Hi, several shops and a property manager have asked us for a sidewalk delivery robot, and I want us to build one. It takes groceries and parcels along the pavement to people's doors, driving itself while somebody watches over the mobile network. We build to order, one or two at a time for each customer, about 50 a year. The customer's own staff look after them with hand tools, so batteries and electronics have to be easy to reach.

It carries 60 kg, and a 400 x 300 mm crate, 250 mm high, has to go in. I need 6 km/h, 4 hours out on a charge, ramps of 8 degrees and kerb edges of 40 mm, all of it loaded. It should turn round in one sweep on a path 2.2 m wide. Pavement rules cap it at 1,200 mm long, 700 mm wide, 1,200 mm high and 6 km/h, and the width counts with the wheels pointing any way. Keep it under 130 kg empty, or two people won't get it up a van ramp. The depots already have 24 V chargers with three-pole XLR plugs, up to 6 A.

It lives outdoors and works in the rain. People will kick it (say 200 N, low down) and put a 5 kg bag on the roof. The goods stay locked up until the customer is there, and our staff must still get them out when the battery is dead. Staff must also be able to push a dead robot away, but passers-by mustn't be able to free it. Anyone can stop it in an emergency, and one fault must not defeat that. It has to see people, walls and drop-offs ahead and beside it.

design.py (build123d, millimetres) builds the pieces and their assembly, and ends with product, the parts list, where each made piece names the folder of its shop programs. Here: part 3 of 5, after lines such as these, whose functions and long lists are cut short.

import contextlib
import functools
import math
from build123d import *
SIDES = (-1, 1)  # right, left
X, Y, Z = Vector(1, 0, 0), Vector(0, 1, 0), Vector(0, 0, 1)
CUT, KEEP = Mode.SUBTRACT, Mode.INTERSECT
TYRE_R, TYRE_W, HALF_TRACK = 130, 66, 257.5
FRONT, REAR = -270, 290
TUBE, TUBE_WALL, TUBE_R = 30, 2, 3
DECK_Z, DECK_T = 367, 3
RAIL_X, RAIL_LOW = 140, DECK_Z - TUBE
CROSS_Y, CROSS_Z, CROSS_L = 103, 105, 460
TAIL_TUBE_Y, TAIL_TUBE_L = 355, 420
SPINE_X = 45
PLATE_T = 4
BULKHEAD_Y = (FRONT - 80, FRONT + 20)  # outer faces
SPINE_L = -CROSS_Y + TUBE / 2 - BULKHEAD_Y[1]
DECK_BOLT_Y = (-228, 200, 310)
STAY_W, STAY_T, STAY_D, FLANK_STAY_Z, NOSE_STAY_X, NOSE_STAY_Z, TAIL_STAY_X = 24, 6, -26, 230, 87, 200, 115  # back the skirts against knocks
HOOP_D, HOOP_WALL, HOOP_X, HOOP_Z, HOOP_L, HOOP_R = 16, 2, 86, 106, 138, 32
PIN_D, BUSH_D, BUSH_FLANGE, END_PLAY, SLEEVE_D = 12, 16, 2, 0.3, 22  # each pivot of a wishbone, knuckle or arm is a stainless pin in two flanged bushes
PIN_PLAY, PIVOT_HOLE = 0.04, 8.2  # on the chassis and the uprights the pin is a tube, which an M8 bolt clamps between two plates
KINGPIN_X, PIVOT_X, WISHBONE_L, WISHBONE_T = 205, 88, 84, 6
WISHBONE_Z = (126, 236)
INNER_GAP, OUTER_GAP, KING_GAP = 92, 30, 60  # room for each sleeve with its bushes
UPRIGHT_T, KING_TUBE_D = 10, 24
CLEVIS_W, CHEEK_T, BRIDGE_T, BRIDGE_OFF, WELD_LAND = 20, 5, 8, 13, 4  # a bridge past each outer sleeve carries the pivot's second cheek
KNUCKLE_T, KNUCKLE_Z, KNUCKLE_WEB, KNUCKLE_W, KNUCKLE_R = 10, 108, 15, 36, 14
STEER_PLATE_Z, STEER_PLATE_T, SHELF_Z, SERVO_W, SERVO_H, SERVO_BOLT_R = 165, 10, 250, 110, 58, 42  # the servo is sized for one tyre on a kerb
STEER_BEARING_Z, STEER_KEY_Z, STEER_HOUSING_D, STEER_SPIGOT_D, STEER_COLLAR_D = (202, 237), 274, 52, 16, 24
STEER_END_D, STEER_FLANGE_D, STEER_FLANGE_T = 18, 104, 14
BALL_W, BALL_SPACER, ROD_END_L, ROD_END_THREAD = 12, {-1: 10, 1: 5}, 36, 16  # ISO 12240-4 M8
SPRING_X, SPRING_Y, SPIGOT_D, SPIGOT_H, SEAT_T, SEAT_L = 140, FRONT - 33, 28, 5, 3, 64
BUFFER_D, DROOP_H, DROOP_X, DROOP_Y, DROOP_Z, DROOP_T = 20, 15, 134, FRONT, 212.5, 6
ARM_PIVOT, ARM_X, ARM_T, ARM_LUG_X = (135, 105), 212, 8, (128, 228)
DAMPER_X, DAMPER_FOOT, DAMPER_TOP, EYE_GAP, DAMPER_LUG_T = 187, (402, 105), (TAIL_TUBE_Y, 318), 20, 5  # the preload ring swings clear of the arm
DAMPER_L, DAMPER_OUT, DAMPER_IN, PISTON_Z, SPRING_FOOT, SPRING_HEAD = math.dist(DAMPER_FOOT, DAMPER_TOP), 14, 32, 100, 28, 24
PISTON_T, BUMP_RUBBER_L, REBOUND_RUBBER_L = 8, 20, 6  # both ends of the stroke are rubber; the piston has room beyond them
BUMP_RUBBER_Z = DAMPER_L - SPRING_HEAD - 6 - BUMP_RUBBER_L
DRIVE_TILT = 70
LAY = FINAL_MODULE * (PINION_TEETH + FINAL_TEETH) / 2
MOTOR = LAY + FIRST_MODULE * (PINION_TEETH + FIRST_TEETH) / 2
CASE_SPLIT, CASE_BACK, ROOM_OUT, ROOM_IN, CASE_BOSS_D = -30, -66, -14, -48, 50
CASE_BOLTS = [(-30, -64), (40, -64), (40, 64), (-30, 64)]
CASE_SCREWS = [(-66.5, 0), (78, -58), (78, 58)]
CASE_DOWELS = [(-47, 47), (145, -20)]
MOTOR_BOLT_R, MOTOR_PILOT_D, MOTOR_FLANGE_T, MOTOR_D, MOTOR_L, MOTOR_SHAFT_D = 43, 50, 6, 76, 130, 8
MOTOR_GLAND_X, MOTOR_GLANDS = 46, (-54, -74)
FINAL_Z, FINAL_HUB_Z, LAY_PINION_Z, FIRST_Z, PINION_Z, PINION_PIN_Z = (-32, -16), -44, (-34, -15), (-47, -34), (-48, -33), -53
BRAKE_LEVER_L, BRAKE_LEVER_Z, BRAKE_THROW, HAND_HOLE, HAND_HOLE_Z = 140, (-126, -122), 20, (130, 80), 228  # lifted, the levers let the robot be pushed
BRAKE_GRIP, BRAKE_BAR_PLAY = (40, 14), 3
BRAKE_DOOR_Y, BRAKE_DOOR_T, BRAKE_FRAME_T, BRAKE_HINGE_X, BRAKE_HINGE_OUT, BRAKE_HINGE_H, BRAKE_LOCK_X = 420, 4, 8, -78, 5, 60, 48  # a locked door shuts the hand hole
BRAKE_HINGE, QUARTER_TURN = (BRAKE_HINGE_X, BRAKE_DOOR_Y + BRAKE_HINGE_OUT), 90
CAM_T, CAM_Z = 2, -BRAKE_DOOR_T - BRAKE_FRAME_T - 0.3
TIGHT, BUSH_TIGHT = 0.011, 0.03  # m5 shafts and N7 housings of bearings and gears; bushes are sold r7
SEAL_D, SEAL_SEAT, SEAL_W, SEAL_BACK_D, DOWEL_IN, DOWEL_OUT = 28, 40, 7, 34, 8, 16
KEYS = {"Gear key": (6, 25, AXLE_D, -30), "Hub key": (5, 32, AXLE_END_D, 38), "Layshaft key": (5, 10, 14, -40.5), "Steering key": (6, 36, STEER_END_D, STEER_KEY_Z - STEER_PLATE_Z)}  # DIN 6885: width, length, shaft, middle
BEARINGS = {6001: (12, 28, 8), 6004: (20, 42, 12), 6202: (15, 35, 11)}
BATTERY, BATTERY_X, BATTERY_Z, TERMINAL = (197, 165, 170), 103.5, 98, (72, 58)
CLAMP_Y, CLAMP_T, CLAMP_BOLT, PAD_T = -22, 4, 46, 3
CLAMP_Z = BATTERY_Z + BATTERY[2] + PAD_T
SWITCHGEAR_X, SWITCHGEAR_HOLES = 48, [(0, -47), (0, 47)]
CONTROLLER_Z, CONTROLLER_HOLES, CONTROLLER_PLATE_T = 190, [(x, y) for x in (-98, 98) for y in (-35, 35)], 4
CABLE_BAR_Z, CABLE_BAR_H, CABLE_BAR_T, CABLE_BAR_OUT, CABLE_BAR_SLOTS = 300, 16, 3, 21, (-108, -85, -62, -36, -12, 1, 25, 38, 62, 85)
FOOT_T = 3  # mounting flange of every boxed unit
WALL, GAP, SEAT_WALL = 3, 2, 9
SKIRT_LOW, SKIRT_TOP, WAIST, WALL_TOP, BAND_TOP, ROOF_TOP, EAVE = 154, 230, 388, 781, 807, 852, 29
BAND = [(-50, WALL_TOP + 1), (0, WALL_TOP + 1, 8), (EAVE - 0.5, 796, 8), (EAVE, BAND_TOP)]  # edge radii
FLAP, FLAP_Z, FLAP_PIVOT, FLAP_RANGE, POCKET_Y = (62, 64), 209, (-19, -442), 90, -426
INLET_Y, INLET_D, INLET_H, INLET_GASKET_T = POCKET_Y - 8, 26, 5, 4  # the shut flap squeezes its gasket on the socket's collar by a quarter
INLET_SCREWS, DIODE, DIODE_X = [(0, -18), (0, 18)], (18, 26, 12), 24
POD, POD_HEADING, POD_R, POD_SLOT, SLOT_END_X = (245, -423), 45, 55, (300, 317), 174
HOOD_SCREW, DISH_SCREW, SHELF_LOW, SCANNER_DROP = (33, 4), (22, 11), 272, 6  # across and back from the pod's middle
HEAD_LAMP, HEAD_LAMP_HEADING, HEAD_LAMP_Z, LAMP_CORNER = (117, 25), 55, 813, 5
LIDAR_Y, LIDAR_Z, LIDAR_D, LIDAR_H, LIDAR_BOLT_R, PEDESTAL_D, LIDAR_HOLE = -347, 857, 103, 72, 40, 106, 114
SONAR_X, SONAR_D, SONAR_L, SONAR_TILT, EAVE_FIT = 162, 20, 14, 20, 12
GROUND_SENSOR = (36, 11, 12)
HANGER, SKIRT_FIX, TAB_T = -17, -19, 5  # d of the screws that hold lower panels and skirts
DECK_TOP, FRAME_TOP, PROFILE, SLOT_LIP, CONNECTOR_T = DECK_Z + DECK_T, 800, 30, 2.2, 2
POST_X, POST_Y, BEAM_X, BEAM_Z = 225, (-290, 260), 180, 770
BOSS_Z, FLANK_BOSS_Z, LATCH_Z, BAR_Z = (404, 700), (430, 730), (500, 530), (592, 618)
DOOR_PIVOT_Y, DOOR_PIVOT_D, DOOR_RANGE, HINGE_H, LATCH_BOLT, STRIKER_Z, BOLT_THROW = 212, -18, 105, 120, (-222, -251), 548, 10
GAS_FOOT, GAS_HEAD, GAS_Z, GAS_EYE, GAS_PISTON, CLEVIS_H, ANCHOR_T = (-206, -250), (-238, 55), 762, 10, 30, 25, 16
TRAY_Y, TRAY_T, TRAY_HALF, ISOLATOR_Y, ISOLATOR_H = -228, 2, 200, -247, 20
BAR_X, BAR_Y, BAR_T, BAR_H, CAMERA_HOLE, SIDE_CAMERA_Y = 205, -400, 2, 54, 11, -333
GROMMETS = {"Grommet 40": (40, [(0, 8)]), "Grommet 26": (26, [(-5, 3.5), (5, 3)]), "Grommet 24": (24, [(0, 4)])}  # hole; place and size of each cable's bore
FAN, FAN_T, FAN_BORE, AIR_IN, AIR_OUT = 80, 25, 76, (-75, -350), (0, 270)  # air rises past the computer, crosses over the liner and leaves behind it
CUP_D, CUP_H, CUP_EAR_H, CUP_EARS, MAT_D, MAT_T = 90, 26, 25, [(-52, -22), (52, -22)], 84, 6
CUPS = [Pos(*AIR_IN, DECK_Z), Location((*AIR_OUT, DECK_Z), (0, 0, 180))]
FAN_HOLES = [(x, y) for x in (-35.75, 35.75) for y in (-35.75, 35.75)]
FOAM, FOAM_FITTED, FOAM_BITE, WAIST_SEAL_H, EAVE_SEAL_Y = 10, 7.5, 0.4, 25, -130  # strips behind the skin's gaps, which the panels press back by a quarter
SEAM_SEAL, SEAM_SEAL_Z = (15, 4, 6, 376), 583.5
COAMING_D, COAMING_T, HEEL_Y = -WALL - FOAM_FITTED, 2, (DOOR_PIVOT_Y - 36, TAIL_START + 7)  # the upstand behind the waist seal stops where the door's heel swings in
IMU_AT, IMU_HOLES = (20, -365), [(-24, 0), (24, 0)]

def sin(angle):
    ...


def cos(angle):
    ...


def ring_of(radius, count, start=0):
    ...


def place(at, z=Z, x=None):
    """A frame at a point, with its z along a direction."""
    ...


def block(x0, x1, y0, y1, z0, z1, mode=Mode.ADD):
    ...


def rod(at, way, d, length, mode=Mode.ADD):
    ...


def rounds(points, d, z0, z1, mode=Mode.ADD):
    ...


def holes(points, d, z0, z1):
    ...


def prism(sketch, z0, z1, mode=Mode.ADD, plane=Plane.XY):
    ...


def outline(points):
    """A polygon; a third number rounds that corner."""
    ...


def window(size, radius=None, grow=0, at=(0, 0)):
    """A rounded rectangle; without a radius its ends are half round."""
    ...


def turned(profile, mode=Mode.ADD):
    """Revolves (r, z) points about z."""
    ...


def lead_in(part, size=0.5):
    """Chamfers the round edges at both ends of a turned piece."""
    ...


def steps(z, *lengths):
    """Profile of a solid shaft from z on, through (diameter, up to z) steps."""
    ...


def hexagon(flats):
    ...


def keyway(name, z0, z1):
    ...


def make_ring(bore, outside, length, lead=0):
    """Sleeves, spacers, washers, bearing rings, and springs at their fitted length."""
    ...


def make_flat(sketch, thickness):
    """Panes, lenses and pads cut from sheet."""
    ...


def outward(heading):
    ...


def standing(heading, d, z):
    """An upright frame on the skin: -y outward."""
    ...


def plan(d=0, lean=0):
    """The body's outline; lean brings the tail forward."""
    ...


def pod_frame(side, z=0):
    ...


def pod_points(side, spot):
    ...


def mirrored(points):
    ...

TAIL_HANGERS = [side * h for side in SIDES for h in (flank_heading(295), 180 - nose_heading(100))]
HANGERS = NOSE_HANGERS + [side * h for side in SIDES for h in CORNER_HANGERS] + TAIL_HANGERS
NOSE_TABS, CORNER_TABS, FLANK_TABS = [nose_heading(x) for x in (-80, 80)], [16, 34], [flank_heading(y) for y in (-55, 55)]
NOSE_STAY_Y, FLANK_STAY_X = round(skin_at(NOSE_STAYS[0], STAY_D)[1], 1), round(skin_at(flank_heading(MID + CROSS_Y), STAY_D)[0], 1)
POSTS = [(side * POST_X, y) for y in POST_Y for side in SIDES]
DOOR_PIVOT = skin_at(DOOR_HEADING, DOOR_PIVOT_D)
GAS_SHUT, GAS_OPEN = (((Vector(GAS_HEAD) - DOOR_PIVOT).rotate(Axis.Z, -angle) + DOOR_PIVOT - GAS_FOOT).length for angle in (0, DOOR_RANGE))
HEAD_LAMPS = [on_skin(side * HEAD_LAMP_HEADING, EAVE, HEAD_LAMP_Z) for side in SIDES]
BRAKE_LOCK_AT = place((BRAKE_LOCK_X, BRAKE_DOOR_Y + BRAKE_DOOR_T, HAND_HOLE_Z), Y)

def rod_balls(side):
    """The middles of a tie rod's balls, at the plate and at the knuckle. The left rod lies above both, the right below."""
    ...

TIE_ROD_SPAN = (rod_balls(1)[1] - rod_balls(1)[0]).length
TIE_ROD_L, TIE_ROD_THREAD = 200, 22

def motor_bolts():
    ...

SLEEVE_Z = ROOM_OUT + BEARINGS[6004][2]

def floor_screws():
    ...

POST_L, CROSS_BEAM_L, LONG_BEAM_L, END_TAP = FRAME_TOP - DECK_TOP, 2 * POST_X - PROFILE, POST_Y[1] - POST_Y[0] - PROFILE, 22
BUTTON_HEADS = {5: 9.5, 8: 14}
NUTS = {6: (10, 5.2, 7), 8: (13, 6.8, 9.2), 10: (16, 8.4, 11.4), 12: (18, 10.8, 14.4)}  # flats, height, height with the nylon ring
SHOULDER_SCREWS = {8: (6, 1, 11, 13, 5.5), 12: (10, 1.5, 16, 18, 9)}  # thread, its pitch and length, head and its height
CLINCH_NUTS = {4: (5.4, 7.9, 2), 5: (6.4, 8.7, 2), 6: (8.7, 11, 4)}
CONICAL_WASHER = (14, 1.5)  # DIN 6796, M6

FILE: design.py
def make_button_screw(d, length, flange=0):
    rim = [(flange / 2, 0), (flange / 2, 1), (BUTTON_HEADS[d] / 2, 1)] if flange else [(BUTTON_HEADS[d] / 2, 0), (BUTTON_HEADS[d] / 2, 0.15 * d)]
    with BuildPart() as p:
        turned([(0, -length), (d / 2, -length), (d / 2, 0), *rim, (0.45 * d, 0.55 * d), (0, 0.55 * d)])
        prism(hexagon(0.6 * d), 0.2 * d, d, CUT)
    return p.part


def make_thumb_screw(d, length):  # its knurl is not drawn
    with BuildPart() as p:
        turned(steps(-length, (d, 0), (2 * d, 6), (4 * d, 9.5)))
    return p.part


def make_hex_bolt(d, length):
    with BuildPart() as p:
        rounds([(0, 0)], d, -length, 0)
        prism(hexagon(NUTS[d][0]), 0, 0.66 * d)
    return p.part


def make_threaded_rod(d, length):
    with BuildPart() as p:
        rounds([(0, 0)], d, -length, 0)
    return p.part


def make_tapping_screw(d, length):
    with BuildPart() as p:
        turned([(0, -length), (0.1 * d, -length), (d / 2, 0.8 * d - length), (d / 2, 0), (0.95 * d, 0), (0.95 * d, 0.48 * d), (0.62 * d, 0.83 * d), (0, 0.83 * d)])
    return p.part


def make_shoulder_screw(d, length):
    male, _, reach, head, height = SHOULDER_SCREWS[d]
    with BuildPart() as p:
        turned(steps(-length - reach, (male, -length), (d - PIN_PLAY, 0), (head, height)))
        prism(hexagon(d / 2), d / 3, height, CUT)
    return p.part


def make_nut(d, height=None):
    """A nylon-insert nut, or a plain one of that height."""
    flats, plain, whole = NUTS[d]
    with BuildPart() as p:
        prism(hexagon(flats), 0, height or plain)
        if not height:
            rounds([(0, 0)], 0.87 * flats, plain, whole)
        holes([(0, 0)], d, 0, whole)
    return p.part


def make_flanged(bore, shank, length, flange, thickness):
    """Flanged bushes and clinch nuts: the flange stands on z = 0."""
    with BuildPart() as p:
        turned(steps(-length, (shank, 0), (flange, thickness)))
        holes([(0, 0)], bore, -length, thickness)
    return p.part


def make_clinch_nut(d):
    return make_flanged(d, CLINCH_NUTS[d][0], 0.9, *CLINCH_NUTS[d][1:])


def make_insert():
    with BuildPart() as p:
        turned([(2.5, -8), (3, -8), (3, 0), (2.5, 0)])
    return p.part


def make_pin(d, length):
    with BuildPart() as p:
        rounds([(0, 0)], d, 0, length)
        lead_in(p, min(d / 10, length / 15))
    return p.part


def make_bearing_ring(size, outer):  # balls and seals are drawn as one with the outer ring
    d, outside, width = BEARINGS[size]
    race, land = (d / 2 + share * (outside - d) / 2 for share in (0.32, 0.72))
    with BuildPart() as p:
        turned([(race + 0.3, 0.6), (land, 0.6), (land, 0), (outside / 2, 0), (outside / 2, width), (land, width), (land, width - 0.6), (race + 0.3, width - 0.6)] if outer else
               [(d / 2, 0), (race, 0), (race, width), (d / 2, width)])
        with Locations((0, 0, width / 2)):  # the row of balls, and its groove
            Torus((d + outside) / 4, (outside - d) / 7 + (0 if outer else 0.1), mode=Mode.ADD if outer else CUT)
    return p.part


def make_o_ring(bore, cord):
    with BuildPart() as p:
        Torus((bore + cord) / 2, cord / 2)
    return p.part


def make_circlip():
    """It tapers from its back to the gap."""
    with BuildPart() as p:
        rounds([(-0.6, 0)], 23, 0, 1.2)
        holes([(0, 0)], 19, 0, 1.2)
        block(0, 13, -1.5, 1.5, 0, 1.2, CUT)
    return p.part


def make_spring_pin():
    with BuildPart() as p:
        add(make_ring(1.8, 3 + BUSH_TIGHT, 14))
        block(0, 2, -0.15, 0.15, 0, 14, CUT)
    return p.part


def make_tube_plug():  # its ribs are drawn as a plain shank
    with BuildPart() as p:
        prism(window((TUBE, TUBE), TUBE_R), 0, 3)
        prism(window((TUBE, TUBE), TUBE_R, BUSH_TIGHT - TUBE_WALL), -12, 0)
        prism(window((21, 21), 1), -12, 0, CUT)
    return p.part


def make_terminal_nut():  # its conical washer is drawn pressed flat
    with BuildPart() as p:
        add(make_nut(6, CONICAL_WASHER[1] + NUTS[6][1]))
        add(make_ring(6, *CONICAL_WASHER))
    return p.part


def make_terminal_cap():
    with BuildPart() as p:
        turned([(0, 0), (7.5, 0), (7.5, 12, 3), (0, 12)])
        prism(hexagon(NUTS[6][0] - BUSH_TIGHT), 0, 10, CUT)
    return p.part


def make_axle_nut():
    with BuildPart() as p:
        add(make_nut(12))
        add(make_ring(12, 26, 2))
    return p.part


def make_key(name):
    width, length = KEYS[name][:2]
    return make_flat(window((length, width)), width)


def make_tie_mount():
    with BuildPart() as p:
        prism(window((19, 19), 2), 0, 1.5)
        block(-4, 4, -4, 4, 0, 4.5)
        block(-2.2, 2.2, -4, 4, 1.5, 3.2, CUT)
    return p.part


def make_connector():
    """Standard profile fastener: it lies behind the slot's lips, and its tabs key into the slots of the beam that butts on them."""
    h = PROFILE / 2
    with BuildPart() as p:
        block(-h, h, -8, 8, -CONNECTOR_T, 0)
        for side in SIDES:
            block(side * h, side * (h - CONNECTOR_T), -4, 4, -CONNECTOR_T - SLOT_LIP - 3, 0)
        holes([(0, 0)], 8.4, -CONNECTOR_T, 0)
    return p.part


def foam_strip(d, z0, z1, thick=FOAM_FITTED + FOAM_BITE):
    """A strip with its outer face at d; drawn as it sits, a few tenths into what it presses on."""
    prism(plan(d), z0, z1)
    prism(plan(d - thick), z0, z1, CUT)


def make_waist_seal():
    """Stuck to the coaming, against which the lower and upper panels squeeze it. It is cut down where the door's heel wipes over it."""
    with BuildPart() as p:
        foam_strip(FOAM_BITE - WALL, DECK_TOP, DECK_TOP + WAIST_SEAL_H)
        block(-300, 0, *HEEL_Y, WAIST + GAP / 2 + FOAM_BITE, 400, CUT)
        holes([DOOR_PIVOT], 19 - 2 * FOAM_BITE, DECK_TOP, 400)
    return p.part


def make_eave_seal():
    with BuildPart() as p:
        foam_strip(FOAM_BITE - WALL, BAND[0][1] - FOAM, BAND[0][1])
        block(-300, 300, -500, EAVE_SEAL_Y, 0, 900, KEEP)
    return p.part


def make_gutter():
    """Keeps what drips on the band from the electronics, and sends it to the drains."""
    floor = BAND[0][1] + WALL
    with BuildPart() as p:
        foam_strip(-WALL, floor, floor + FOAM, FOAM / 2)
        block(-300, 300, -500, EAVE_SEAL_Y, 0, 900, KEEP)
    return p.part


def make_roof_seal(front):
    """Stands on the roof plate, behind the joint of cap and band, from one head lamp to the other."""
    with BuildPart() as p:
        foam_strip(EAVE - WALL + FOAM_BITE, FRAME_TOP + DECK_T, FRAME_TOP + DECK_T + FOAM)
        for frame in HEAD_LAMPS:
            prism(window((HEAD_LAMP[0], 60), 1), -60, 5, CUT, Plane(frame))
        block(-300, 300, -500, HEAD_LAMPS[0].position.Y, 0, 900, KEEP if front else CUT)
    return p.part


def make_seam_seal():
    """A P section, drawn as it sits: its foot is stuck to one panel, and the next presses its bead back by 2 mm."""
    wide, thick, bead, long = SEAM_SEAL
    with BuildPart() as p:
        block(-wide / 2, (wide - bead) / 2, 0, thick, -long / 2, long / 2)
        rounds([((wide - bead) / 2, bead / 2 - FOAM_BITE)], bead, -long / 2, long / 2)
    return p.part


def make_grommet(name):  # its slit is not drawn
    hole, bores = GROMMETS[name]
    with BuildPart() as p:
        turned(steps(-2, (hole + 6, 0), (hole, DECK_T), (hole + 6, DECK_T + 2)))
        for x, d in bores:
            holes([(x, 0)], d, -2, DECK_T + 2)
    return p.part


# ---------------------------------------------------------------- bought units

def make_buffer(height):
    with BuildPart() as p:
        turned(steps(-8, (6, 0), (BUFFER_D, height)))
    return p.part


def make_isolator():
    with BuildPart() as p:
        rounds([(0, 0)], 20, 0, ISOLATOR_H)
        holes([(0, 0)], 5, 0, 8.5)
        holes([(0, 0)], 5, ISOLATOR_H - 8.5, ISOLATOR_H)
    return p.part


def make_fan():  # its blades are not drawn
    with BuildPart() as p:
        prism(window((FAN, FAN), 4), 0, FAN_T)
        holes([(0, 0)], FAN_BORE, 0, FAN_T)
        rounds([(0, 0)], 34, 3, FAN_T)
        with PolarLocations(27, 4):
            block(-12, 12, -2, 2, FAN_T - 3, FAN_T)
        holes(FAN_HOLES, 4.5, 0, FAN_T)
    return p.part

def make_rod_end():
    with BuildPart() as p:
        rounds([(0, 0)], 24, -4.5, 4.5)
        block(0, 16, -5, 5, -3.5, 3.5)
        rod((14, 0, 0), X, 13, ROD_END_L - 14)
        rod((ROD_END_L, 0, 0), -X, 8, ROD_END_THREAD, CUT)
        Sphere(8.05, mode=CUT)
    return p.part


def make_rod_end_ball():
    with BuildPart() as p:
        Sphere(8)
        block(-9, 9, -9, 9, -BALL_W / 2, BALL_W / 2, KEEP)
        holes([(0, 0)], 8.1, -8, 8)
    return p.part


def damper_eye(z):
    """Narrow enough for the preload ring's thread to pass."""
    rod((-7, 0, z), X, 22, 14)
    rod((0.2 - EYE_GAP / 2, 0, z), X, 16, EYE_GAP - 0.4)
    rod((-EYE_GAP / 2, 0, z), X, PIN_D + 0.05, EYE_GAP, CUT)


def make_damper_body():
    top = BUMP_RUBBER_Z - DAMPER_IN
    with BuildPart() as p:
        turned(steps(7, (13, 14), (30, 34), (26, top)))
        damper_eye(0)
        turned(steps(PISTON_Z - DAMPER_IN - 0.7 * BUMP_RUBBER_L, (18, PISTON_Z + PISTON_T + REBOUND_RUBBER_L + DAMPER_OUT), (8.1, top)), CUT)
    return p.part


def make_damper_rod():
    seat = DAMPER_L - SPRING_HEAD
    with BuildPart() as p:
        turned(steps(PISTON_Z, (17.9, PISTON_Z + PISTON_T), (8, BUMP_RUBBER_Z + BUMP_RUBBER_L), (30, seat), (44, seat + 4), (13, DAMPER_L - 7)))
        damper_eye(DAMPER_L)
    return p.part


def gas_spring_eye(z):
    rod((0, 0.2 - GAS_EYE / 2, z), Y, 15, GAS_EYE - 0.4)
    rod((0, -GAS_EYE / 2, z), Y, 8.1, GAS_EYE, CUT)


def make_gas_spring():
    with BuildPart() as p:
        turned(steps(5, (8, 16), (18, 280)))
        gas_spring_eye(0)
        turned(steps(GAS_PISTON - 5, (15, GAS_PISTON + 8 + GAS_OPEN - GAS_SHUT), (8.1, 280)), CUT)
    return p.part


def make_gas_spring_rod():
    with BuildPart() as p:
        turned(steps(GAS_PISTON, (14.9, GAS_PISTON + 8), (8, GAS_SHUT - 5)))
        gas_spring_eye(GAS_SHUT)
    return p.part


LEVER_ANGLE = 180 - DRIVE_TILT + BRAKE_THROW / 2


def make_motor():
    """The flange bears on z = 0; brake and encoder lie under the cap at the tail, which takes the release lever on either hand."""
    low, high = BRAKE_LEVER_Z[0] - 0.1, BRAKE_LEVER_Z[1] + 0.1
    with BuildPart() as p:
        turned(steps(-MOTOR_L, (MOTOR_D - 6, -88), (MOTOR_D, 0), (MOTOR_PILOT_D - 0.05, 2.5)))
        fillet(p.edges().sort_by(Axis.Z)[0], 5)
        prism(window((MOTOR_D + 1, MOTOR_D + 1), 8), -MOTOR_FLANGE_T, 0)
        block(30, 40, -12, 12, -84, -44)
        for z in MOTOR_GLANDS:
            rod((40, 0, z), X, 16, MOTOR_GLAND_X - 40)
        holes([(0, 0)], 40.1, low, high)
        for side in SIDES:
            edges = [Vector(x, side * y).rotate(Axis.Z, side * a) for x, y, a in ((15, 5, LEVER_ANGLE), (45, 5, LEVER_ANGLE), (45, -5, LEVER_ANGLE - BRAKE_THROW), (15, -5, LEVER_ANGLE - BRAKE_THROW))]
            prism(outline([(q.X, q.Y) for q in edges]), low, high, CUT)
        holes(ring_of(MOTOR_BOLT_R, 4, 45), 5.5, -MOTOR_FLANGE_T, 0)
        turned(steps(-120, (MOTOR_SHAFT_D + 0.1, -78), (43, -14), (MOTOR_SHAFT_D + 0.1, 3)), CUT)
    return p.part


def make_brake_lever():
    with BuildPart() as p:
        rounds([(0, 0)], 40, *BRAKE_LEVER_Z)
        block(0, BRAKE_LEVER_L - 10, -5, 5, *BRAKE_LEVER_Z)
        prism(window(BRAKE_GRIP, at=(BRAKE_LEVER_L - BRAKE_GRIP[0] / 2, 0)), BRAKE_LEVER_Z[0] - 2, BRAKE_LEVER_Z[1] + 2)
    return p.part


def make_motor_rotor():
    with BuildPart() as p:
        turned(steps(-119, (MOTOR_SHAFT_D, -77.8), (42, -14.2), (MOTOR_SHAFT_D - 0.02, PINION_Z[1] - CASE_BACK - 1)))
        rod((-5, 0, PINION_PIN_Z - CASE_BACK), X, 3, 10, CUT)
    return p.part


def make_servo():
    with BuildPart() as p:
        prism(window((SERVO_W, SERVO_W), 14), 0, SERVO_H)
        rod((-18, 40, SERVO_H / 2), Y, 56, 95)
        turned(steps(0, (36.1, 6), (50.2, 48)), CUT)
        holes(ring_of(SERVO_BOLT_R, 4, 45), 9, 0, SERVO_H)
        sockets("Steering servo")
    return p.part


def make_servo_output():
    with BuildPart() as p:
        turned(steps(1, (36, 6.05), (50, 47.95)))
        holes([(0, 0)], STEER_END_D + 0.04, 1, 44)
        keyway("Steering key", 1, 44)
    return p.part


def boxed_unit(size, screws, fins=0):
    """A case on a mounting flange."""
    w, h, depth = size
    prism(window((w, h), 4), 0, depth)
    prism(window((max(w, 2 * max(x for x, _ in screws) + 12), max(h, 2 * max(y for _, y in screws) + 12)), 4), 0, FOOT_T)
    holes(screws, 4.5, 0, FOOT_T)
    if fins:
        with Locations((0, -h / 4, depth)):
            with GridLocations(w / (fins + 1), 0, fins, 1):
                Box(w / (fins + 1) / 2, h / 2, 16, mode=CUT)


def sockets(unit):  # only the mouth of each socket is drawn
    for by, at, out in SOCKETS[unit].values():
        for grow, mode in ((1.4, Mode.ADD), (0.2, CUT)):
            prism(window(PLUGS[by], None if by in ("SMA", "M8 3") else 0.2, grow), 0, COLLAR, mode, Plane(place(at, out)))


def make_unit(name, size, screws, fins=0, studs=()):
    with BuildPart() as p:
        boxed_unit(size, screws, fins)
        sockets(name)
        if studs:
            terminals(studs, size[2])
    return p.part


def terminals(points, z):
    rounds(points, 14, z, z + 4)
    rounds(points, 6, z, z + 15)


CONTACTOR, CONTACTOR_STUDS = (56, 76, 44), [(0, -20), (0, 20)]
FUSE_BOX, FUSE_STUDS = (70, 80, 34), [(22, 26), (-22, -20), (-22, 26), (0, 26)]  # battery plus, fused plus, and both ends of the minus bar
CONTROLLER, COMPUTER, ROUTER, CONVERTER, IMU = (180, 100, 40), (150, 130, 65), (110, 90, 35), (100, 70, 35), (36, 40, 16)
CONTROLLER_STUDS = [(5, 28), (-31, 28)]  # plus, minus
COLLAR = 2
PLUGS = {"Deutsch 2": (11, 16), "Deutsch 4": (15.5, 16), "Deutsch 8": (24.5, 16), "Deutsch 12": (33.5, 16), "Superseal 2": (14, 13), "Superseal 4": (26, 13), "RJ45": (13.5, 13), "SMA": (8, 8), "M8 3": (11, 11),
         "USB-A": (16, 8), "USB-C": (8.4, 2.6), "JST PH 3": (7.8, 4.5), "JST PH 4": (10, 4.5), "pluggable 5.08 2": (10.2, 15), "pluggable 3.81 2": (8.4, 11), "pluggable 3.81 3": (12.2, 11), "Micro-Fit 2x1": (7, 4)}  # width, height


def on_top(size, **spots):
    return {name: (by, (x, y, size[2]), Z) for name, (by, x, y) in spots.items()}


SOCKETS = {
    "Base controller": {name: (by, (x, CONTROLLER[1] / 2, 22), Y) for name, by, x in (
        ("right phases", "Deutsch 4", 75), ("right signals", "Deutsch 8", 49), ("enable", "Deutsch 2", 23), ("base", "Deutsch 12", -13), ("left signals", "Deutsch 8", -49), ("left phases", "Deutsch 4", -75))},
    "Fuse box": {"small": ("Deutsch 4", (18, -18, FUSE_BOX[2]), Z)},
    "Contactor": {"coil": ("Superseal 4", (-9, -CONTACTOR[1] / 2, 22), -Y)},
    "Steering servo": {"bus": ("Deutsch 4", (29, SERVO_W / 2, 40), Y)},
    "Computer": on_top(COMPUTER, right=("USB-A", -55, 48), rear=("USB-A", -30, 48), wide=("USB-A", -5, 48), tall=("USB-A", 20, 48), left=("USB-A", 45, 48),
                       network=("RJ45", -55, 18), inertial=("USB-A", -20, 18), bus=("pluggable 3.81 3", 20, 18), supply=("pluggable 5.08 2", 50, 18)),
    "Router": on_top(ROUTER, right=("RJ45", -39, -20), computer=("RJ45", -13, -20), left=("RJ45", 13, -20), lidar=("RJ45", 39, -20), GNSS=("SMA", -40, 25), LTE=("SMA", -20, 25), supply=("pluggable 3.81 2", 30, 25)),
    "Converter": on_top(CONVERTER, **{"in": ("Superseal 2", -33, 18)}, computer=("pluggable 5.08 2", 5, 18), board=("pluggable 5.08 2", 33, 18)),
    "Inertial unit": on_top(IMU, usb=("USB-C", 0, 0)),
    "Camera": {"usb": ("USB-C", (0, 0, 0), -Z)},
    "Planar scanner": {"supply": ("M8 3", (8, 25, -24), Y)},
    "Lidar": {"network": ("RJ45", (-12, 0, 0), -Z), "supply": ("Micro-Fit 2x1", (12, 0, 0), -Z)},
    "Sonar": {"plug": ("JST PH 4", (0, 0, SONAR_L), Z)},
    "Ground sensor": on_top(GROUND_SENSOR, plug=("JST PH 3", 0, 0))}


def make_fuse_box():
    with BuildPart() as p:
        add(make_unit("Fuse box", FUSE_BOX, SWITCHGEAR_HOLES, studs=FUSE_STUDS))
        rounds([(-4, 2)], 24, FUSE_BOX[2], FUSE_BOX[2] + 16)
        prism(window((22, 6), at=(-4, 2)), FUSE_BOX[2] + 16, FUSE_BOX[2] + 34)  # knob of the main switch
    return p.part


def make_battery():
    with BuildPart() as p:
        prism(window(BATTERY[:2], 6), 0, BATTERY[2])
        terminals(mirrored([TERMINAL]), BATTERY[2])
    return p.part


def make_lidar_base():
    with BuildPart() as p:
        turned([(0, 0), (LIDAR_D / 2 + 1, 0), (LIDAR_D / 2 + 1, 20, 1), (44, 20), (44, LIDAR_H - 6), (LIDAR_D / 2 - 0.5, LIDAR_H - 6), (LIDAR_D / 2 - 0.5, LIDAR_H, 3), (0, LIDAR_H)])
        holes(ring_of(LIDAR_BOLT_R, 3, 90), 4, 0, 10)
        holes([(54 * cos(a), 54 * sin(a)) for a in range(184, 215, 6)], 4.5, 0, 14)
        sockets("Lidar")
    return p.part


def make_lidar_window():
    with BuildPart() as p:
        turned([(44, 20), (LIDAR_D / 2, 20), (LIDAR_D / 2 - 1, LIDAR_H - 6), (44, LIDAR_H - 6)])
    return p.part


def make_scanner():
    """Hangs head down from z = 0."""
    with BuildPart() as p:
        prism(window((50, 50), 5), -35, 0)
        turned([(0, -70), (21, -70, 4), (24, -35), (0, -35)])
        holes([(-20, 0), (20, 0)], 3, -8, 0)
        sockets("Planar scanner")
    return p.part


def make_camera():
    with BuildPart() as p:
        prism(window((30, 30), 3), 0, 22)
        turned([(0, 22), (7, 22), (7, 28), (9.5, 28), (9.5, 35), (7, 35), (6, 33.5), (3, 35, 5), (0, 35)])
        holes([(-CAMERA_HOLE, -CAMERA_HOLE), (CAMERA_HOLE, CAMERA_HOLE)], 3, 0, 6)
        sockets("Camera")
    return p.part


def make_sonar():
    r = SONAR_D / 2 - 2
    with BuildPart() as p:
        turned([(0, -1.5), (r, -1.5, 1.4), (r, SONAR_L), (0, SONAR_L)])
        sockets("Sonar")
    return p.part


def make_ground_sensor():
    with BuildPart() as p:
        prism(window(GROUND_SENSOR[:2], 2), 0, GROUND_SENSOR[2])
        sockets("Ground sensor")
    return p.part


def make_stop_button():
    with BuildPart() as p:
        turned([(0, -38), (10, -38), (10, -14), (11, -14), (11, 0), (15, 0), (15, 8), (9, 8), (9, 14), (20, 14), (20, 24, 6), (0, 24)])
    return p.part


def make_key_switch():
    with BuildPart() as p:
        turned([(0, -24), (8, -24), (8, -12), (9.5, -12), (9.5, 0), (11.5, 0), (10, 3), (6, 3), (6, 2), (0, 2)])
        block(-0.8, 0.8, -4, 4, -2, 3, CUT)
    return p.part


def make_cam_lock():
    with BuildPart() as p:
        rounds([(0, 0)], 19, -12, 0)
        block(-10, 10, -8, 8, -12, 0, KEEP)
        turned([(0, 0), (11.5, 0), (10, 3), (0, 3)])
        turned(steps(-12, (12.1, 0), (14.1, 3)), CUT)
        block(-1, 10, -1, 10, -12, -10, CUT)  # a quarter turn for the barrel's stop
    return p.part


def make_cam_lock_barrel():
    with BuildPart() as p:
        turned(steps(CAM_Z, (12, 0.05), (14, 3)))
        block(0, 7.5, -1, 1, -11.8, -10.2)
        block(-4, 4, -4, 4, CAM_Z - CAM_T + 0.2, CAM_Z)
        holes([(0, 0)], 5, CAM_Z - CAM_T, -5)
        block(-0.8, 0.8, -4, 4, -2, 3, CUT)
    return p.part


def make_lock_cam():
    with BuildPart() as p:
        prism(window((36, 16), at=(10, 0)), -CAM_T, 0)
        block(-4.05, 4.05, -4.05, 4.05, -CAM_T, 0, CUT)
    return p.part


def make_charge_socket():
    """Its contacts are potted in the boot."""
    with BuildPart() as p:
        turned([(0, -34), (5, -34), (11, -24), (11, 0), (INLET_D / 2, 0), (INLET_D / 2, INLET_H), (0, INLET_H)])
        prism(window((INLET_D + 2, 46), 6), 0, 2)
        holes(INLET_SCREWS, 3.4, 0, 2)
        holes(ring_of(4, 3, 90), 2.4, INLET_H - 12, INLET_H)  # XLR, three poles
        turned([(7.8, INLET_H - 12), (9.6, INLET_H - 12), (9.6, INLET_H), (7.8, INLET_H)], CUT)
    return p.part


def make_charge_diode():
    with BuildPart() as p:
        prism(window(DIODE[:2], 2), 0, DIODE[2])
        prism(window((DIODE[0], 44), 2), 0, 2)
        holes(INLET_SCREWS, 3.4, 0, 2)
    return p.part


LATCH_FACE = POST_Y[0] + PROFILE / 2 - LATCH_BOLT[1]


def make_latch():
    """The bolt's axis is z, and the striker lies on z = 0."""
    with BuildPart() as p:
        block(-14, 11, LATCH_FACE, 11, -60, -3)
        turned(steps(-30 - BOLT_THROW, (12.2, -15), (8.1, 0)), CUT)
        for z in LATCH_Z:
            rod((-POST_X - LATCH_BOLT[0], LATCH_FACE, z - STRIKER_Z), Y, 5, 12, CUT)
    return p.part


def make_latch_bolt():
    with BuildPart() as p:
        turned(steps(-30, (12, -15), (8, 8)))
        chamfer(p.edges().sort_by(Axis.Z)[-1], 2)
    return p.part


# ---------------------------------------------------------------- where each copy goes, in the order of assembly

PLACES, BODIES, JOINS, BENCHES, MOUNTED = {}, {"chassis": []}, [], [[]], {}
HAND = {-1: "right", 1: "left"}


def fit(piece, places, body="chassis", **joins):
    """Names copies of a piece, and lists their body and their joins (weld=..., press=...)."""
    places = places if isinstance(places, list) else [places]
    names = [f"{piece}-{len(PLACES.get(piece, [])) + k + 1}" for k in range(len(places))]
    PLACES.setdefault(piece, []).extend(places)
    BODIES.setdefault(body, []).extend(names)
    for how, others in joins.items():
        count = max(len(names), len(others))
        JOINS.extend([names[k * len(names) // count], others[k * len(others) // count], how] for k in range(count))
    return names


def frame_of(copy):
    piece, number = copy.rsplit("-", 1)
    return PLACES[piece][int(number) - 1]


def step(names, *moves):
    """These copies come in by these moves, counted from their place outward."""
    moves = [[round(v, 3) for v in move] for move in moves]
    way = {"path": moves} if len(moves) > 1 else {"from": list(Vector(moves[0]).normalized()), "travel": Vector(moves[0]).length}
    BENCHES[-1].append({"put": names, **(way if BENCHES[-1] else {})})


def put(piece, places, *moves, body="chassis", **joins):
    """Fits copies; a move that is only a number runs along the copy's own z."""
    names, alike = fit(piece, places, body, **joins), {}
    for name, at in zip(names, PLACES[piece][-len(names):]):
        alike.setdefault(tuple(tuple(round(v, 3) for v in (m if isinstance(m, Vector) else Plane(at).z_dir * m)) for m in moves), []).append(name)
    for way, copies in alike.items():
        step(copies, *way)
    return names


@contextlib.contextmanager
def aside(name, *moves):
    """A group that is built on a bench of its own."""
    BENCHES.append([])
    yield
    built = BENCHES.pop()
    BENCHES[-1].append({"group": name, "steps": built})
    step(["@" + name], *moves)


def up(points, z, frame=Location()):
    return [frame * Pos(x, y, z) for x, y in points]


def down(points, z, frame=Location()):
    return [frame * Location((x, y, z), (180, 0, 0)) for x, y in points]


def over(frame, z=0):
    return frame * Location((0, 0, z), (180, 0, 0))


def put_bushes(frame, gap, sleeve, body):
    put("Pivot bush", [over(frame, BUSH_FLANGE + END_PLAY), frame * Pos(0, 0, gap - BUSH_FLANGE - END_PLAY)], 40, body=body, press=sleeve)


def put_pivot_bolt(grip, frame, nut_moves, moves=(), body="chassis"):
    put(f"Hex bolt M8x{grip + 10}", frame, *moves or [grip + 30], body=body)
    put("Lock nut M8", over(frame, -grip), *nut_moves, body=body)


def put_bearing(size, frame, travel, inner_body, outer_body, seat=None):
    inner = fit(f"Bearing {size} inner ring", frame, inner_body)
    step(inner + fit(f"Bearing {size} outer ring", frame, outer_body, **{"press": seat} if seat else {}), Plane(frame).z_dir * travel)
    return inner


def put_key(name, frame, shaft, body):
    width, length, d, middle = KEYS[name]
    put(f"Key {width}x{length}", frame * place((d / 2 - width / 2 - 0.5, 0, middle), X, Z), 60, body=body, press=shaft)  # tapped into a P9 seat


def put_mounts(host, frames):
    """Tie mounts by name; the bundle runs along each frame's x."""
    MOUNTED.update(zip(frames, put("Tie mount", list(frames.values()), 20, glue=host)))  # on their own adhesive pads


def press(copies, onto):
    JOINS.extend([copy, onto[0], "press"] for copy in copies)


def build_chassis():  # MAG fillet welds
    tray = put("Battery tray", Pos(0, 0, BATTERY_Z - 2), 10)
    front, rear = (put("Cross tube", place((-CROSS_L / 2, end * CROSS_Y, CROSS_Z), X), Y * 40 * end, weld=tray) for end in (-1, 1))
    put("Arm lug", [place((side * x - PLATE_T / 2, *ARM_PIVOT), X, Z) for side in SIDES for x in (ARM_LUG_X[0] + PLATE_T / 2, ARM_LUG_X[1] - PLATE_T / 2)], Y * 40, weld=rear)
    struts = put("Strut", up([(side * RAIL_X, y) for y in (-CROSS_Y, CROSS_Y) for side in SIDES], CROSS_Z + TUBE / 2), 40, weld=front + rear)
    put("Controller plate", CONTROLLER_AT * Pos(0, 0, -CONTROLLER_PLATE_T), 60, weld=struts[2:])
    put("Cable bar", place((0, CROSS_Y + TUBE / 2 + CABLE_BAR_OUT, CABLE_BAR_Z), -Y), -60, weld=struts[2:])
    spines = put("Spine tube", [place((side * SPINE_X, BULKHEAD_Y[1], CROSS_Z + TUBE), Y) for side in SIDES], Z * 240, weld=front)
    back = put("Rear bulkhead", place((0, BULKHEAD_Y[1], 0), -Y), 40, weld=spines)
    put("Droop lug", up(mirrored([(DROOP_X, DROOP_Y)]), DROOP_Z - DROOP_T), Y * -40, weld=back)
    shelf = put("Servo shelf", Pos(0, FRONT, SHELF_Z), Y * -120, weld=back)
    nose = put("Front bulkhead", place((0, BULKHEAD_Y[0] + PLATE_T, 0), -Y), 40, weld=shelf)
    put("Guard hoop", Pos(0, BULKHEAD_Y[1], HOOP_Z), Y * -120, weld=back + nose)
    rails = [put("Top rail", place((side * RAIL_X, BULKHEAD_Y[0], DECK_Z - TUBE / 2), Y), Z * 40, weld=struts[k::2] + back + nose)[0] for k, side in enumerate(SIDES)]
    tail = put("Tail tube", place((-TAIL_TUBE_L / 2, TAIL_TUBE_Y, DECK_Z - TUBE / 2), X), Y * 40, weld=rails)
    put("Damper lug", [place((side * DAMPER_X + x, *DAMPER_TOP), X) for side in SIDES for x in (-EYE_GAP / 2 - DAMPER_LUG_T, EYE_GAP / 2)], Y * 50, weld=tail)
    put("Nose stay", up(mirrored([(NOSE_STAY_X, NOSE_STAY_Y)]), NOSE_STAY_Z), Y * -40, weld=nose)
    for k, side in enumerate(SIDES):
        put("Flank stay", [Location((side * FLANK_STAY_X, y, FLANK_STAY_Z), (0, 0, side * 90)) for y in (-CROSS_Y, CROSS_Y)], X * side * 40, weld=struts[k::2])
    put("Tail stay", [place((side * TAIL_STAY_X - STAY_T / 2, 0, 0), X) for side in SIDES], Z * -40, weld=tail)
    for tube, length in ((front, CROSS_L), (rear, CROSS_L), (tail, TAIL_TUBE_L)):
        put("Tube plug", [over(frame_of(tube[0])), frame_of(tube[0]) * Pos(0, 0, length)], 30, press=tube)
    put("Tube plug", [over(frame_of(rail)) for rail in rails] + [frame_of(spine) * Pos(0, 0, SPINE_L) for spine in spines], 20, Z * 260, press=rails + spines)
    put("Crush sleeve", up(mirrored([(RAIL_X, y) for y in (SPRING_Y, *DECK_BOLT_Y)]), RAIL_LOW + TUBE_WALL), 40)


def build_steering():
    shaft_at, shelf = Pos(0, FRONT, STEER_PLATE_Z), Pos(0, FRONT, SHELF_Z + PLATE_T)
    with aside("steering column", Z * -45, Y * -30, Z * -5.5, Y * -170):
        housing = put("Steering housing", Pos(0, FRONT, SHELF_Z), 10)
        with aside("steering crank", Z * -100):  # into the warmed housing
            shaft = put("Steering shaft", shaft_at, 10, body="steering")
            put("Steering plate", shaft_at, -20, body="steering", weld=shaft)
            press(put_bearing(6004, Pos(0, FRONT, STEER_BEARING_Z[0]), 100, "steering", "chassis", housing), shaft)
        press(put_bearing(6004, Pos(0, FRONT, STEER_BEARING_Z[1]), 60, "steering", "chassis", housing), shaft)
        put("Circlip", Pos(0, FRONT, STEER_BEARING_Z[1] + BEARINGS[6004][2]), 50, body="steering", snap=shaft)
        put_key("Steering key", shaft_at, shaft, "steering")
    step(fit("Steering servo", shelf) + fit("Steering servo output", shelf, "steering"), Z * 130)
    put("Cap screw M8x75, thread lock", up(ring_of(SERVO_BOLT_R, 4, 45), SERVO_H, shelf), 140)


def build_front_corner(side):
    hand, out, sleeve = HAND[side], X * side, Pos(0, 0, BUSH_FLANGE + END_PLAY)
    seat = place((side * SPRING_X, SPRING_Y, RAIL_LOW), -Z)
    put("Droop buffer", Pos(side * DROOP_X, DROOP_Y, DROOP_Z), 12, out * 120)
    with aside(f"{hand} front spring", out * 140):
        put("Spring seat", seat, 10)
        put("Bump buffer", seat * Pos(0, 0, SEAT_L), 20)
        put("Front spring", seat * Pos(0, 0, SEAT_T), 90)
    put("Button screw M8x45", over(seat, -TUBE), 60)
    for level, z in zip(("lower", "upper"), WISHBONE_Z):
        body = f"{hand} {level} wishbone"
        inner, outer = place((side * PIVOT_X, BULKHEAD_Y[0] + PLATE_T, z), Y), place((side * (PIVOT_X + WISHBONE_L), FRONT - UPRIGHT_T / 2 - OUTER_GAP, z), Y)
        with aside(body, *[Z * -(SPIGOT_H + 0.5)] * (level == "upper"), out * 180):
            web = put("Wishbone web", place((side * PIVOT_X, FRONT, z - side * WISHBONE_T / 2), Z * side, out), 10, body=body)
            long = put("Long sleeve", inner * sleeve, out * -30, body=body, weld=web)
            short = put("Short sleeve", outer * sleeve, out * 30, body=body, weld=web)
            if level == "upper":
                put("Spring spigot", Pos(side * SPRING_X, SPRING_Y, z + WISHBONE_T / 2), 30, body=body, weld=web)
            put_bushes(inner, INNER_GAP, long, body)
            put_bushes(outer, OUTER_GAP, short, body)
            put("Pivot tube", inner, 110)
            put("Short pivot tube", outer, 50, body=f"{hand} upright")
        if level == "lower":  # head to the rear, where the steered tyre comes close
            put_pivot_bolt(100, inner * Location((0, 0, INNER_GAP + PLATE_T), (0, 0, 30)), (20, out * 170), (112, out * 170))
        else:
            put_pivot_bolt(100, over(inner, -PLATE_T), (20, out * 170))
    body, king = f"{hand} upright", Pos(side * KINGPIN_X, FRONT, KNUCKLE_Z)
    with aside(body, out * 100):
        upright = put("Upright", place((side * (PIVOT_X + WISHBONE_L), FRONT + side * UPRIGHT_T / 2, 0), Y * -side, out), 10, body=body)
        for z, toward in zip(WISHBONE_Z, (out, -Z)):  # where the steered tyre and the tie rod leave room
            eye = place((side * (PIVOT_X + WISHBONE_L), FRONT - UPRIGHT_T / 2 - OUTER_GAP, z), -Y, toward.cross(Y))
            bridge = put("Clevis bridge", eye * place((0, -BRIDGE_OFF, -OUTER_GAP), -Y), Y * -30, body=body, weld=upright)
            put("Clevis cheek", eye, 30, body=body, weld=bridge)
        put_bushes(king, KING_GAP, put("Kingpin tube", king * sleeve, out * 30, body=body, weld=upright), body)
    for z in WISHBONE_Z:
        put_pivot_bolt(UPRIGHT_T + OUTER_GAP + CHEEK_T, place((side * (PIVOT_X + WISHBONE_L), FRONT + UPRIGHT_T / 2, z), Y), (20, out * 90), (75, out * 90), body)
    body, stub = f"{hand} knuckle", place((side * (KINGPIN_X + KNUCKLE_WEB), FRONT, TYRE_R), out)
    leg = lambda z: king * place((0, 0, z + (1 - side) * KNUCKLE_T / 2), Z * side, out)
    with aside(body, out * 80):
        web = put("Knuckle web", stub, 10, body=body)
        put("Knuckle foot", leg(-KNUCKLE_T), out * -30, body=body, weld=web)
        arm = put("Steering arm", leg(KING_GAP), out * -30, body=body, weld=web)
        put("Stub axle", stub, -110, body=body, press=web)
        put("Stub shim", stub * Pos(0, 0, KNUCKLE_T), 70, body=body)
    put("Shoulder screw 12x80", king * Pos(0, 0, KING_GAP + KNUCKLE_T), 110, body=body, glue=arm)  # retaining compound
    put("Lock nut M10", over(king, -KNUCKLE_T), 40, body=body)


def build_tie_rod(side):
    """The toe is set by half turns of a rod end."""
    hand, (a, b) = HAND[side], rod_balls(side)
    body, way, spare = f"{hand} tie rod", (b - a).normalized(), (TIE_ROD_SPAN - TIE_ROD_L) / 2
    ends = [(a, way, "steering"), (b, -way, f"{hand} knuckle")]
    spacer, plate_screw, arm_screw = ("Ball spacer", 25, 40) if side > 0 else ("Long ball spacer", 30, 45)
    for ball, _, carrier in ends:
        put(spacer, place(ball - Z * side * (BALL_W / 2 + BALL_SPACER[side]), Z * side), Y * -100, body=carrier)
    with aside(body, Z * side * 2, way * 360):
        put("Tie rod", place(a + way * spare, way), 10, body=body)
        for ball, along, carrier in ends:
            put("Thin nut M8", place(ball + along * ROD_END_L, along), -30, body=body)
            step(fit("Rod end", place(ball, Z - along * along.Z, along), body) + fit("Rod end ball", Pos(ball), carrier), along * -30)
    put(f"Button screw M8x{plate_screw}, thread lock", place(a + Z * side * BALL_W / 2, Z * side), 220, body="steering")
    put(f"Button screw M8x{arm_screw}", place(b + Z * side * BALL_W / 2, Z * side), arm_screw + 1, Y * -100, body=ends[1][2])
    put("Lock nut M8", place(b - Z * side * (BALL_W / 2 + BALL_SPACER[side] + KNUCKLE_T), Z * -side), 20, Y * -100, body=ends[1][2])


def wheel_frame(side, y, x=HALF_TRACK):
    return place((side * x, y, TYRE_R), X * side, (0, -cos(DRIVE_TILT), sin(DRIVE_TILT)))


def motor_frame(side):
    return wheel_frame(side, REAR, ARM_X) * Pos(MOTOR, 0, CASE_BACK)


def build_drive(side):
    hand, out, at = HAND[side], X * side, wheel_frame(side, REAR, ARM_X)
    arm, wheel, lay, rotor, lay_at = f"{hand} trailing arm", f"{hand} rear wheel", f"{hand} layshaft", f"{hand} rotor", at * Pos(LAY, 0)
    case = put("Gear case", at, 10, body=arm)
    put("Dowel 5x24", up(CASE_DOWELS, CASE_SPLIT - DOWEL_OUT, at), -20, body=arm, press=case)
    with aside(f"{hand} gears", out * -120):  # in mesh, into the warmed case
        axle = put("Rear axle", at, 10, body=wheel)
        put_key("Gear key", at, axle, wheel)
        put("Final wheel", at, -60, body=wheel, press=axle)
        put("Axle spacer", at * Pos(0, 0, ROOM_IN), -40, body=wheel)
        press(put_bearing(6004, at * Pos(0, 0, ROOM_OUT), 100, wheel, arm, case) + put_bearing(6004, over(at, ROOM_IN), 40, wheel, arm), axle)
        with aside(lay, Plane(at).x_dir * 70):
            layshaft = put("Layshaft", lay_at, 10, body=lay)
            put_key("Layshaft key", lay_at, layshaft, lay)
            put("First wheel", lay_at, -40, body=lay, press=layshaft)
            put("Shim", lay_at * Pos(0, 0, ROOM_IN), -20, body=lay)
            press(put_bearing(6001, lay_at * Pos(0, 0, ROOM_OUT), 40, lay, arm, case) + put_bearing(6001, over(lay_at, ROOM_IN), 40, lay, arm), layshaft)
    put("Gear cover", at, -50, body=arm)  # its grease and the sealant on its face are not drawn
    put("Cap screw M5x45, thread lock", down(CASE_SCREWS, CASE_BACK, at), 60, body=arm)
    put("Lip seal", at * Pos(0, 0, ARM_T - SEAL_W), 90, body=arm, press=case)
    put("Seal sleeve", at * Pos(0, 0, SLEEVE_Z), 90, body=wheel)  # greased, through the back of the seal
    put_key("Hub key", at, axle, wheel)
    with aside(f"{hand} motor", out * -50):
        step(fit("Drive motor", motor_frame(side), arm) + fit("Drive motor rotor", motor_frame(side), rotor)
             + fit("Brake lever", motor_frame(side) * Rot(0, 0, -side * LEVER_ANGLE), f"{hand} brake lever"), out)
        pinion = put("Motor pinion", at * Pos(MOTOR, 0), 40, body=rotor)
        put("Spring pin", at * place((MOTOR - 7, 0, PINION_PIN_Z), X), 70, body=rotor, press=pinion)
    put("Cap screw M5x16, thread lock", down(motor_bolts(), CASE_BACK - MOTOR_FLANGE_T, at), 150, body=arm)


def damper_frame(side):
    return place((side * DAMPER_X, *DAMPER_FOOT), Vector(0, *DAMPER_TOP) - Vector(0, *DAMPER_FOOT))


def build_rear_corner(side):
    hand, out, damper = HAND[side], X * side, damper_frame(side)
    arm, pivot = f"{hand} trailing arm", place((side * (ARM_LUG_X[0] + PLATE_T), *ARM_PIVOT), out)
    with aside(arm, Y * 40, Z * -240):
        plate = put("Trailing arm", place((side * (ARM_X + ARM_T / 2) - ARM_T / 2, REAR, TYRE_R), X), 10, body=arm)
        sleeve = put("Long sleeve", pivot * Pos(0, 0, BUSH_FLANGE + END_PLAY), -30, body=arm, weld=plate)
        put("Damper boss", place((side * (DAMPER_X + EYE_GAP / 2), *DAMPER_FOOT), out), -100, body=arm, weld=plate)
        put_bushes(pivot, INNER_GAP, sleeve, arm)
        put("Pivot tube", pivot, 110)
        with aside(f"{hand} drive", out * -170):
            build_drive(side)
        put("Cap screw M8x75, thread lock", down(CASE_BOLTS, CASE_BACK, wheel_frame(side, REAR, ARM_X)), 220, body=arm)
    put_pivot_bolt(100, place((side * ARM_LUG_X[1], *ARM_PIVOT), out), (20, Z * -70))
    with aside(f"{hand} strut", Y * 100):
        step(fit("Damper", damper, f"{hand} damper") + [fit(piece, damper * Pos(0, 0, z), f"{hand} damper rod")[0]
                                                        for piece, z in (("Damper rod", 0), ("Bump rubber", BUMP_RUBBER_Z), ("Rebound rubber", PISTON_Z + PISTON_T))], Z)
        put("Rear spring", damper * Pos(0, 0, SPRING_FOOT), -220)
        put("Preload ring", damper * Pos(0, 0, SPRING_FOOT - 8), -50, body=f"{hand} damper")
        put("Damper pin", place((side * (DAMPER_X - EYE_GAP / 2), *DAMPER_TOP), out), 40)
    put_pivot_bolt(30, place((side * (DAMPER_X + EYE_GAP / 2 + DAMPER_LUG_T), *DAMPER_TOP), out), (20, Y * 90))
    put("Shoulder screw 12x20, thread lock", place((side * (DAMPER_X - EYE_GAP / 2), *DAMPER_FOOT), -out), 40, Y * 50, body=arm)


CONTROLLER_AT = place((0, CROSS_Y + TUBE / 2 + CONTROLLER_PLATE_T, CONTROLLER_Z), Y, -X)
CONTACTOR_AT, FUSE_BOX_AT = (Pos(side * SWITCHGEAR_X, CLAMP_Y, CLAMP_Z + CLAMP_T) for side in SIDES)
RING_LUG = 5.5  # a terminal's nut stands this far over its case, on the cable's lug


def build_supply():
    bolts = [(0, CLAMP_Y - CLAMP_BOLT), (0, CLAMP_Y + CLAMP_BOLT)]
    put("Clinch nut M6", down(bolts, BATTERY_Z - 2), 30, press=["Battery tray-1"])
    put_mounts(["Top rail-2"], {f"rail {k}": place((RAIL_X - TUBE / 2, y, RAIL_LOW + 13), -X, -Y) for k, y in enumerate((75, 10, -75, -180), 1)})
    put_mounts(["Front bulkhead-1"], {"charger": place((52, BULKHEAD_Y[0], 266), -Y, -X)})
    put("Base controller", CONTROLLER_AT, 280)
    put("Cap screw M4x8, thread lock", up(CONTROLLER_HOLES, FOOT_T, CONTROLLER_AT), 280)
    for side in SIDES:
        put("Battery", Pos(side * BATTERY_X, 0, BATTERY_Z), 20, X * side * 300)
    with aside("battery clamp", Z * 120):
        clamp = put("Battery clamp", Pos(0, CLAMP_Y, CLAMP_Z), 10)
        put("Battery pad", Pos(0, CLAMP_Y, CLAMP_Z - PAD_T), -10, glue=clamp)
        for unit, at in (("Contactor", CONTACTOR_AT), ("Fuse box", FUSE_BOX_AT)):
            put(unit, at, 80)
            put("Cap screw M4x8, thread lock", up(SWITCHGEAR_HOLES, FOOT_T, at), 80)
    put("Threaded rod M6x195, thread lock", up(bolts, CLAMP_Z + 14), 300)
    put("Lock nut M6", up(bolts, CLAMP_Z + CLAMP_T), 110)
    nuts = put("Terminal nut", up(CONTACTOR_STUDS, CONTACTOR[2] + RING_LUG, CONTACTOR_AT) + up(FUSE_STUDS, FUSE_BOX[2] + RING_LUG, FUSE_BOX_AT) + up(CONTROLLER_STUDS, CONTROLLER[2] + RING_LUG, CONTROLLER_AT)
        + [at for side in SIDES for at in up(mirrored([TERMINAL]), BATTERY[2] + RING_LUG, Pos(side * BATTERY_X, 0, BATTERY_Z))], 110)
    put("Terminal cap", [frame_of(nut) * Pos(0, 0, CONICAL_WASHER[1]) for nut in nuts], 110, press=nuts)  # stretched over the nut by hand


def put_connector(frame):
    """The frame lies on the axis of the slotted profile, and its z points away from the beam."""
    seat = frame * Pos(0, 0, SLOT_LIP + CONNECTOR_T - PROFILE / 2)
    put("Profile connector", seat, 20)
    put("Button screw M8x20, thread lock", seat, 40)


def put_grommets(spots):
    """They are slit, and go round their cables after the plugs have passed."""
    for x, y, grommet in spots:
        put(grommet, Location((x, y, DECK_Z), (0, 0, math.copysign(POD_HEADING, x))), 20, snap=["Deck-1"])

def build_deck():
    bolts = mirrored([(RAIL_X, y) for y in DECK_BOLT_Y])
    with aside("deck", Z * 100):
        deck = put("Deck", Pos(0, 0, DECK_Z), 10)
        coaming = put("Coaming", Pos(0, 0, DECK_TOP), 40, weld=deck)  # TIG stitches on the inside, with sealant between them
        put("Hinge sill", Pos(0, 0, DECK_TOP), 40, glue=deck + coaming)
        put("Clinch nut M4", down(IMU_HOLES, DECK_Z, Pos(*IMU_AT)) + down(FAN_HOLES, DECK_Z, Pos(*AIR_IN)) + [at for cup in CUPS for at in up(CUP_EARS, DECK_T, cup)], 20, press=deck)
        put("Clinch nut M5", down(floor_screws(), DECK_Z), 20, press=deck)
        put("Door bush", Pos(*DOOR_PIVOT, DECK_TOP), 20, press=deck)
        put("Inertial unit", Pos(*IMU_AT, DECK_TOP), 30)
        put("Cap screw M4x8, thread lock", up(IMU_HOLES, DECK_TOP + FOOT_T, Pos(*IMU_AT)), 40)
        put_mounts(deck, {name: place((x, y, DECK_TOP), Z, -X) for name, x, y in (("lock 1", -45, -275), ("lock 2", -150, -275), ("enable", 110, 235))})
        for side in SIDES:
            put("Scanner mount", pod_frame(side, DECK_Z - SCANNER_DROP), -90)
            put("Planar scanner", pod_frame(side, DECK_Z - SCANNER_DROP), -90)
            put("Cap screw M3x16", up([(-20, 0), (20, 0)], 0, pod_frame(side, DECK_TOP)), 50)
        with aside("upper frame", Z * 40):  # each slot slides over its loose connectors, which are then tightened through the cross holes
            put("Long beam", [place((side * BEAM_X, POST_Y[0] + PROFILE / 2, BEAM_Z), Y) for side in SIDES], 10)
            for y, way in zip(POST_Y, (-Y, Y)):
                for side in SIDES:
                    put_connector(place((side * BEAM_X, y, BEAM_Z), way, X))
                put("Cross beam", place((-CROSS_BEAM_L / 2, y, BEAM_Z), X), X * CROSS_BEAM_L)
                for side in SIDES:
                    put_connector(place((side * POST_X, y, BEAM_Z), X * side, Z))
                    put("Post", Pos(side * POST_X, y, DECK_TOP), Z * -60)
        put("Button screw M8x20, thread lock", down(POSTS, DECK_Z), 110)
    put("Button screw M8x45", up(bolts, DECK_TOP), 490)
    for side in SIDES:
        put("Lock nut M8", down([(side * RAIL_X, y) for y in DECK_BOLT_Y], RAIL_LOW), 14, X * side * 180)


def put_skirt(piece, tabs):
    put(piece, Location(), -30)
    put("Tapping screw 3.9x13", [standing(h, SKIRT_FIX, SKIRT_TOP + TAB_T) for h in tabs], 180)


def build_lower_body():
    socket, diode = place((0, INLET_Y, FLAP_Z), -Y), place((DIODE_X, POCKET_Y + SEAT_WALL, FLAP_Z), Y)
    with aside("lower nose", Y * -100):
        put("Lower nose", Location(), 10)
        with aside("front skirt", Z * -30):
            skirt = put("Front skirt", Location(), 10)
            for unit, at in (("Charge socket", socket), ("Charge diode", diode)):
                put(unit, at, 60)
                put("Tapping screw 2.9x9.5", up(INLET_SCREWS, 2, at), 40)
            put("Magnet", place((26, FLAP_PIVOT[1], FLAP_Z), Y), -20, glue=skirt)
            with aside("flap", Y * -30):
                flap = put("Flap", Location(), 10, body="flap")
                put("Magnet", place((26, FLAP_PIVOT[1], FLAP_Z), -Y), -20, body="flap", glue=flap)
                put("Flap gasket", place((0, FLAP_PIVOT[1], FLAP_Z), Y), 20, body="flap", glue=flap)  # drawn unsqueezed
            put("Dowel 3x80", Pos(*FLAP_PIVOT, FLAP_Z - 40), 100, glue=skirt)
        put("Tapping screw 3.9x13", [standing(h, SKIRT_FIX, SKIRT_TOP + TAB_T) for h in NOSE_TABS], 180)
    put("Flange screw M5x10, thread lock", down(mirrored([(NOSE_STAY_X, NOSE_STAY_Y)]), NOSE_STAY_Z - TAB_T), 120)
    for side, hand in HAND.items():
        with aside(f"{hand} corner", Z * -15, X * side * 160):
            put(f"Corner panel {hand}", Location(), 10)
            put_skirt(f"Corner skirt {hand}", [side * h for h in CORNER_TABS])
        with aside(f"{hand} flank", Z * -5, X * side * 90):  # two screws from below free it; an unclamped battery slides out here
            put(f"Lower flank {hand}", Location(), 10)
            put_skirt(f"Side skirt {hand}", [side * h for h in FLANK_TABS])
            if side < 0:
                put("Key switch", KEY_AT, 40)
                put("Key switch nut", over(KEY_AT, -WALL), 40)
        put("Flange screw M5x10, thread lock", down([(side * FLANK_STAY_X, y) for y in (-CROSS_Y, CROSS_Y)], FLANK_STAY_Z - TAB_T), 90, X * side * 60)
    blocks = [put("Tail block", standing(h, HANGER, DECK_Z), outward(h) * 60)[0] for h in TAIL_HANGERS]
    put("Tapping screw 3.9x13", [standing(h, HANGER, DECK_TOP) for h in HANGERS], 460)
    with aside("lower tail", Y * 220):  # each formed panel is bonded to blocks that are already screwed in place, with primer and methacrylate adhesive
        tail = put("Lower tail", Location(), 10, glue=blocks)
        with aside("rear skirt", Z * -30):
            skirt = put("Rear skirt", Location(), 10, glue=tail)
            put("Brake door", Location(), Y * 80, body="brake door")
            step(fit("Cam lock", BRAKE_LOCK_AT, "brake door") + fit("Cam lock barrel", BRAKE_LOCK_AT, "brake lock"), Y * 30)
            put("Key switch nut", over(BRAKE_LOCK_AT, -BRAKE_DOOR_T), 70, body="brake door")
            put("Lock cam", BRAKE_LOCK_AT * Pos(0, 0, CAM_Z), -60, body="brake lock")
            put("Button screw M5x8", over(BRAKE_LOCK_AT, CAM_Z - CAM_T), 60, body="brake lock")
            put("Dowel 3x80", Pos(*BRAKE_HINGE, HAND_HOLE_Z - 40), 100, glue=skirt)
    put("Waist seal", Location(), 460, glue=["Coaming-1", "Hinge sill-1"])
    for side, hand in HAND.items():
        put(f"Pod tray {hand}", Location(), -270)
        put("Tapping screw 3.9x13", down(pod_points(side, DISH_SCREW), SHELF_LOW - WALL), 240)
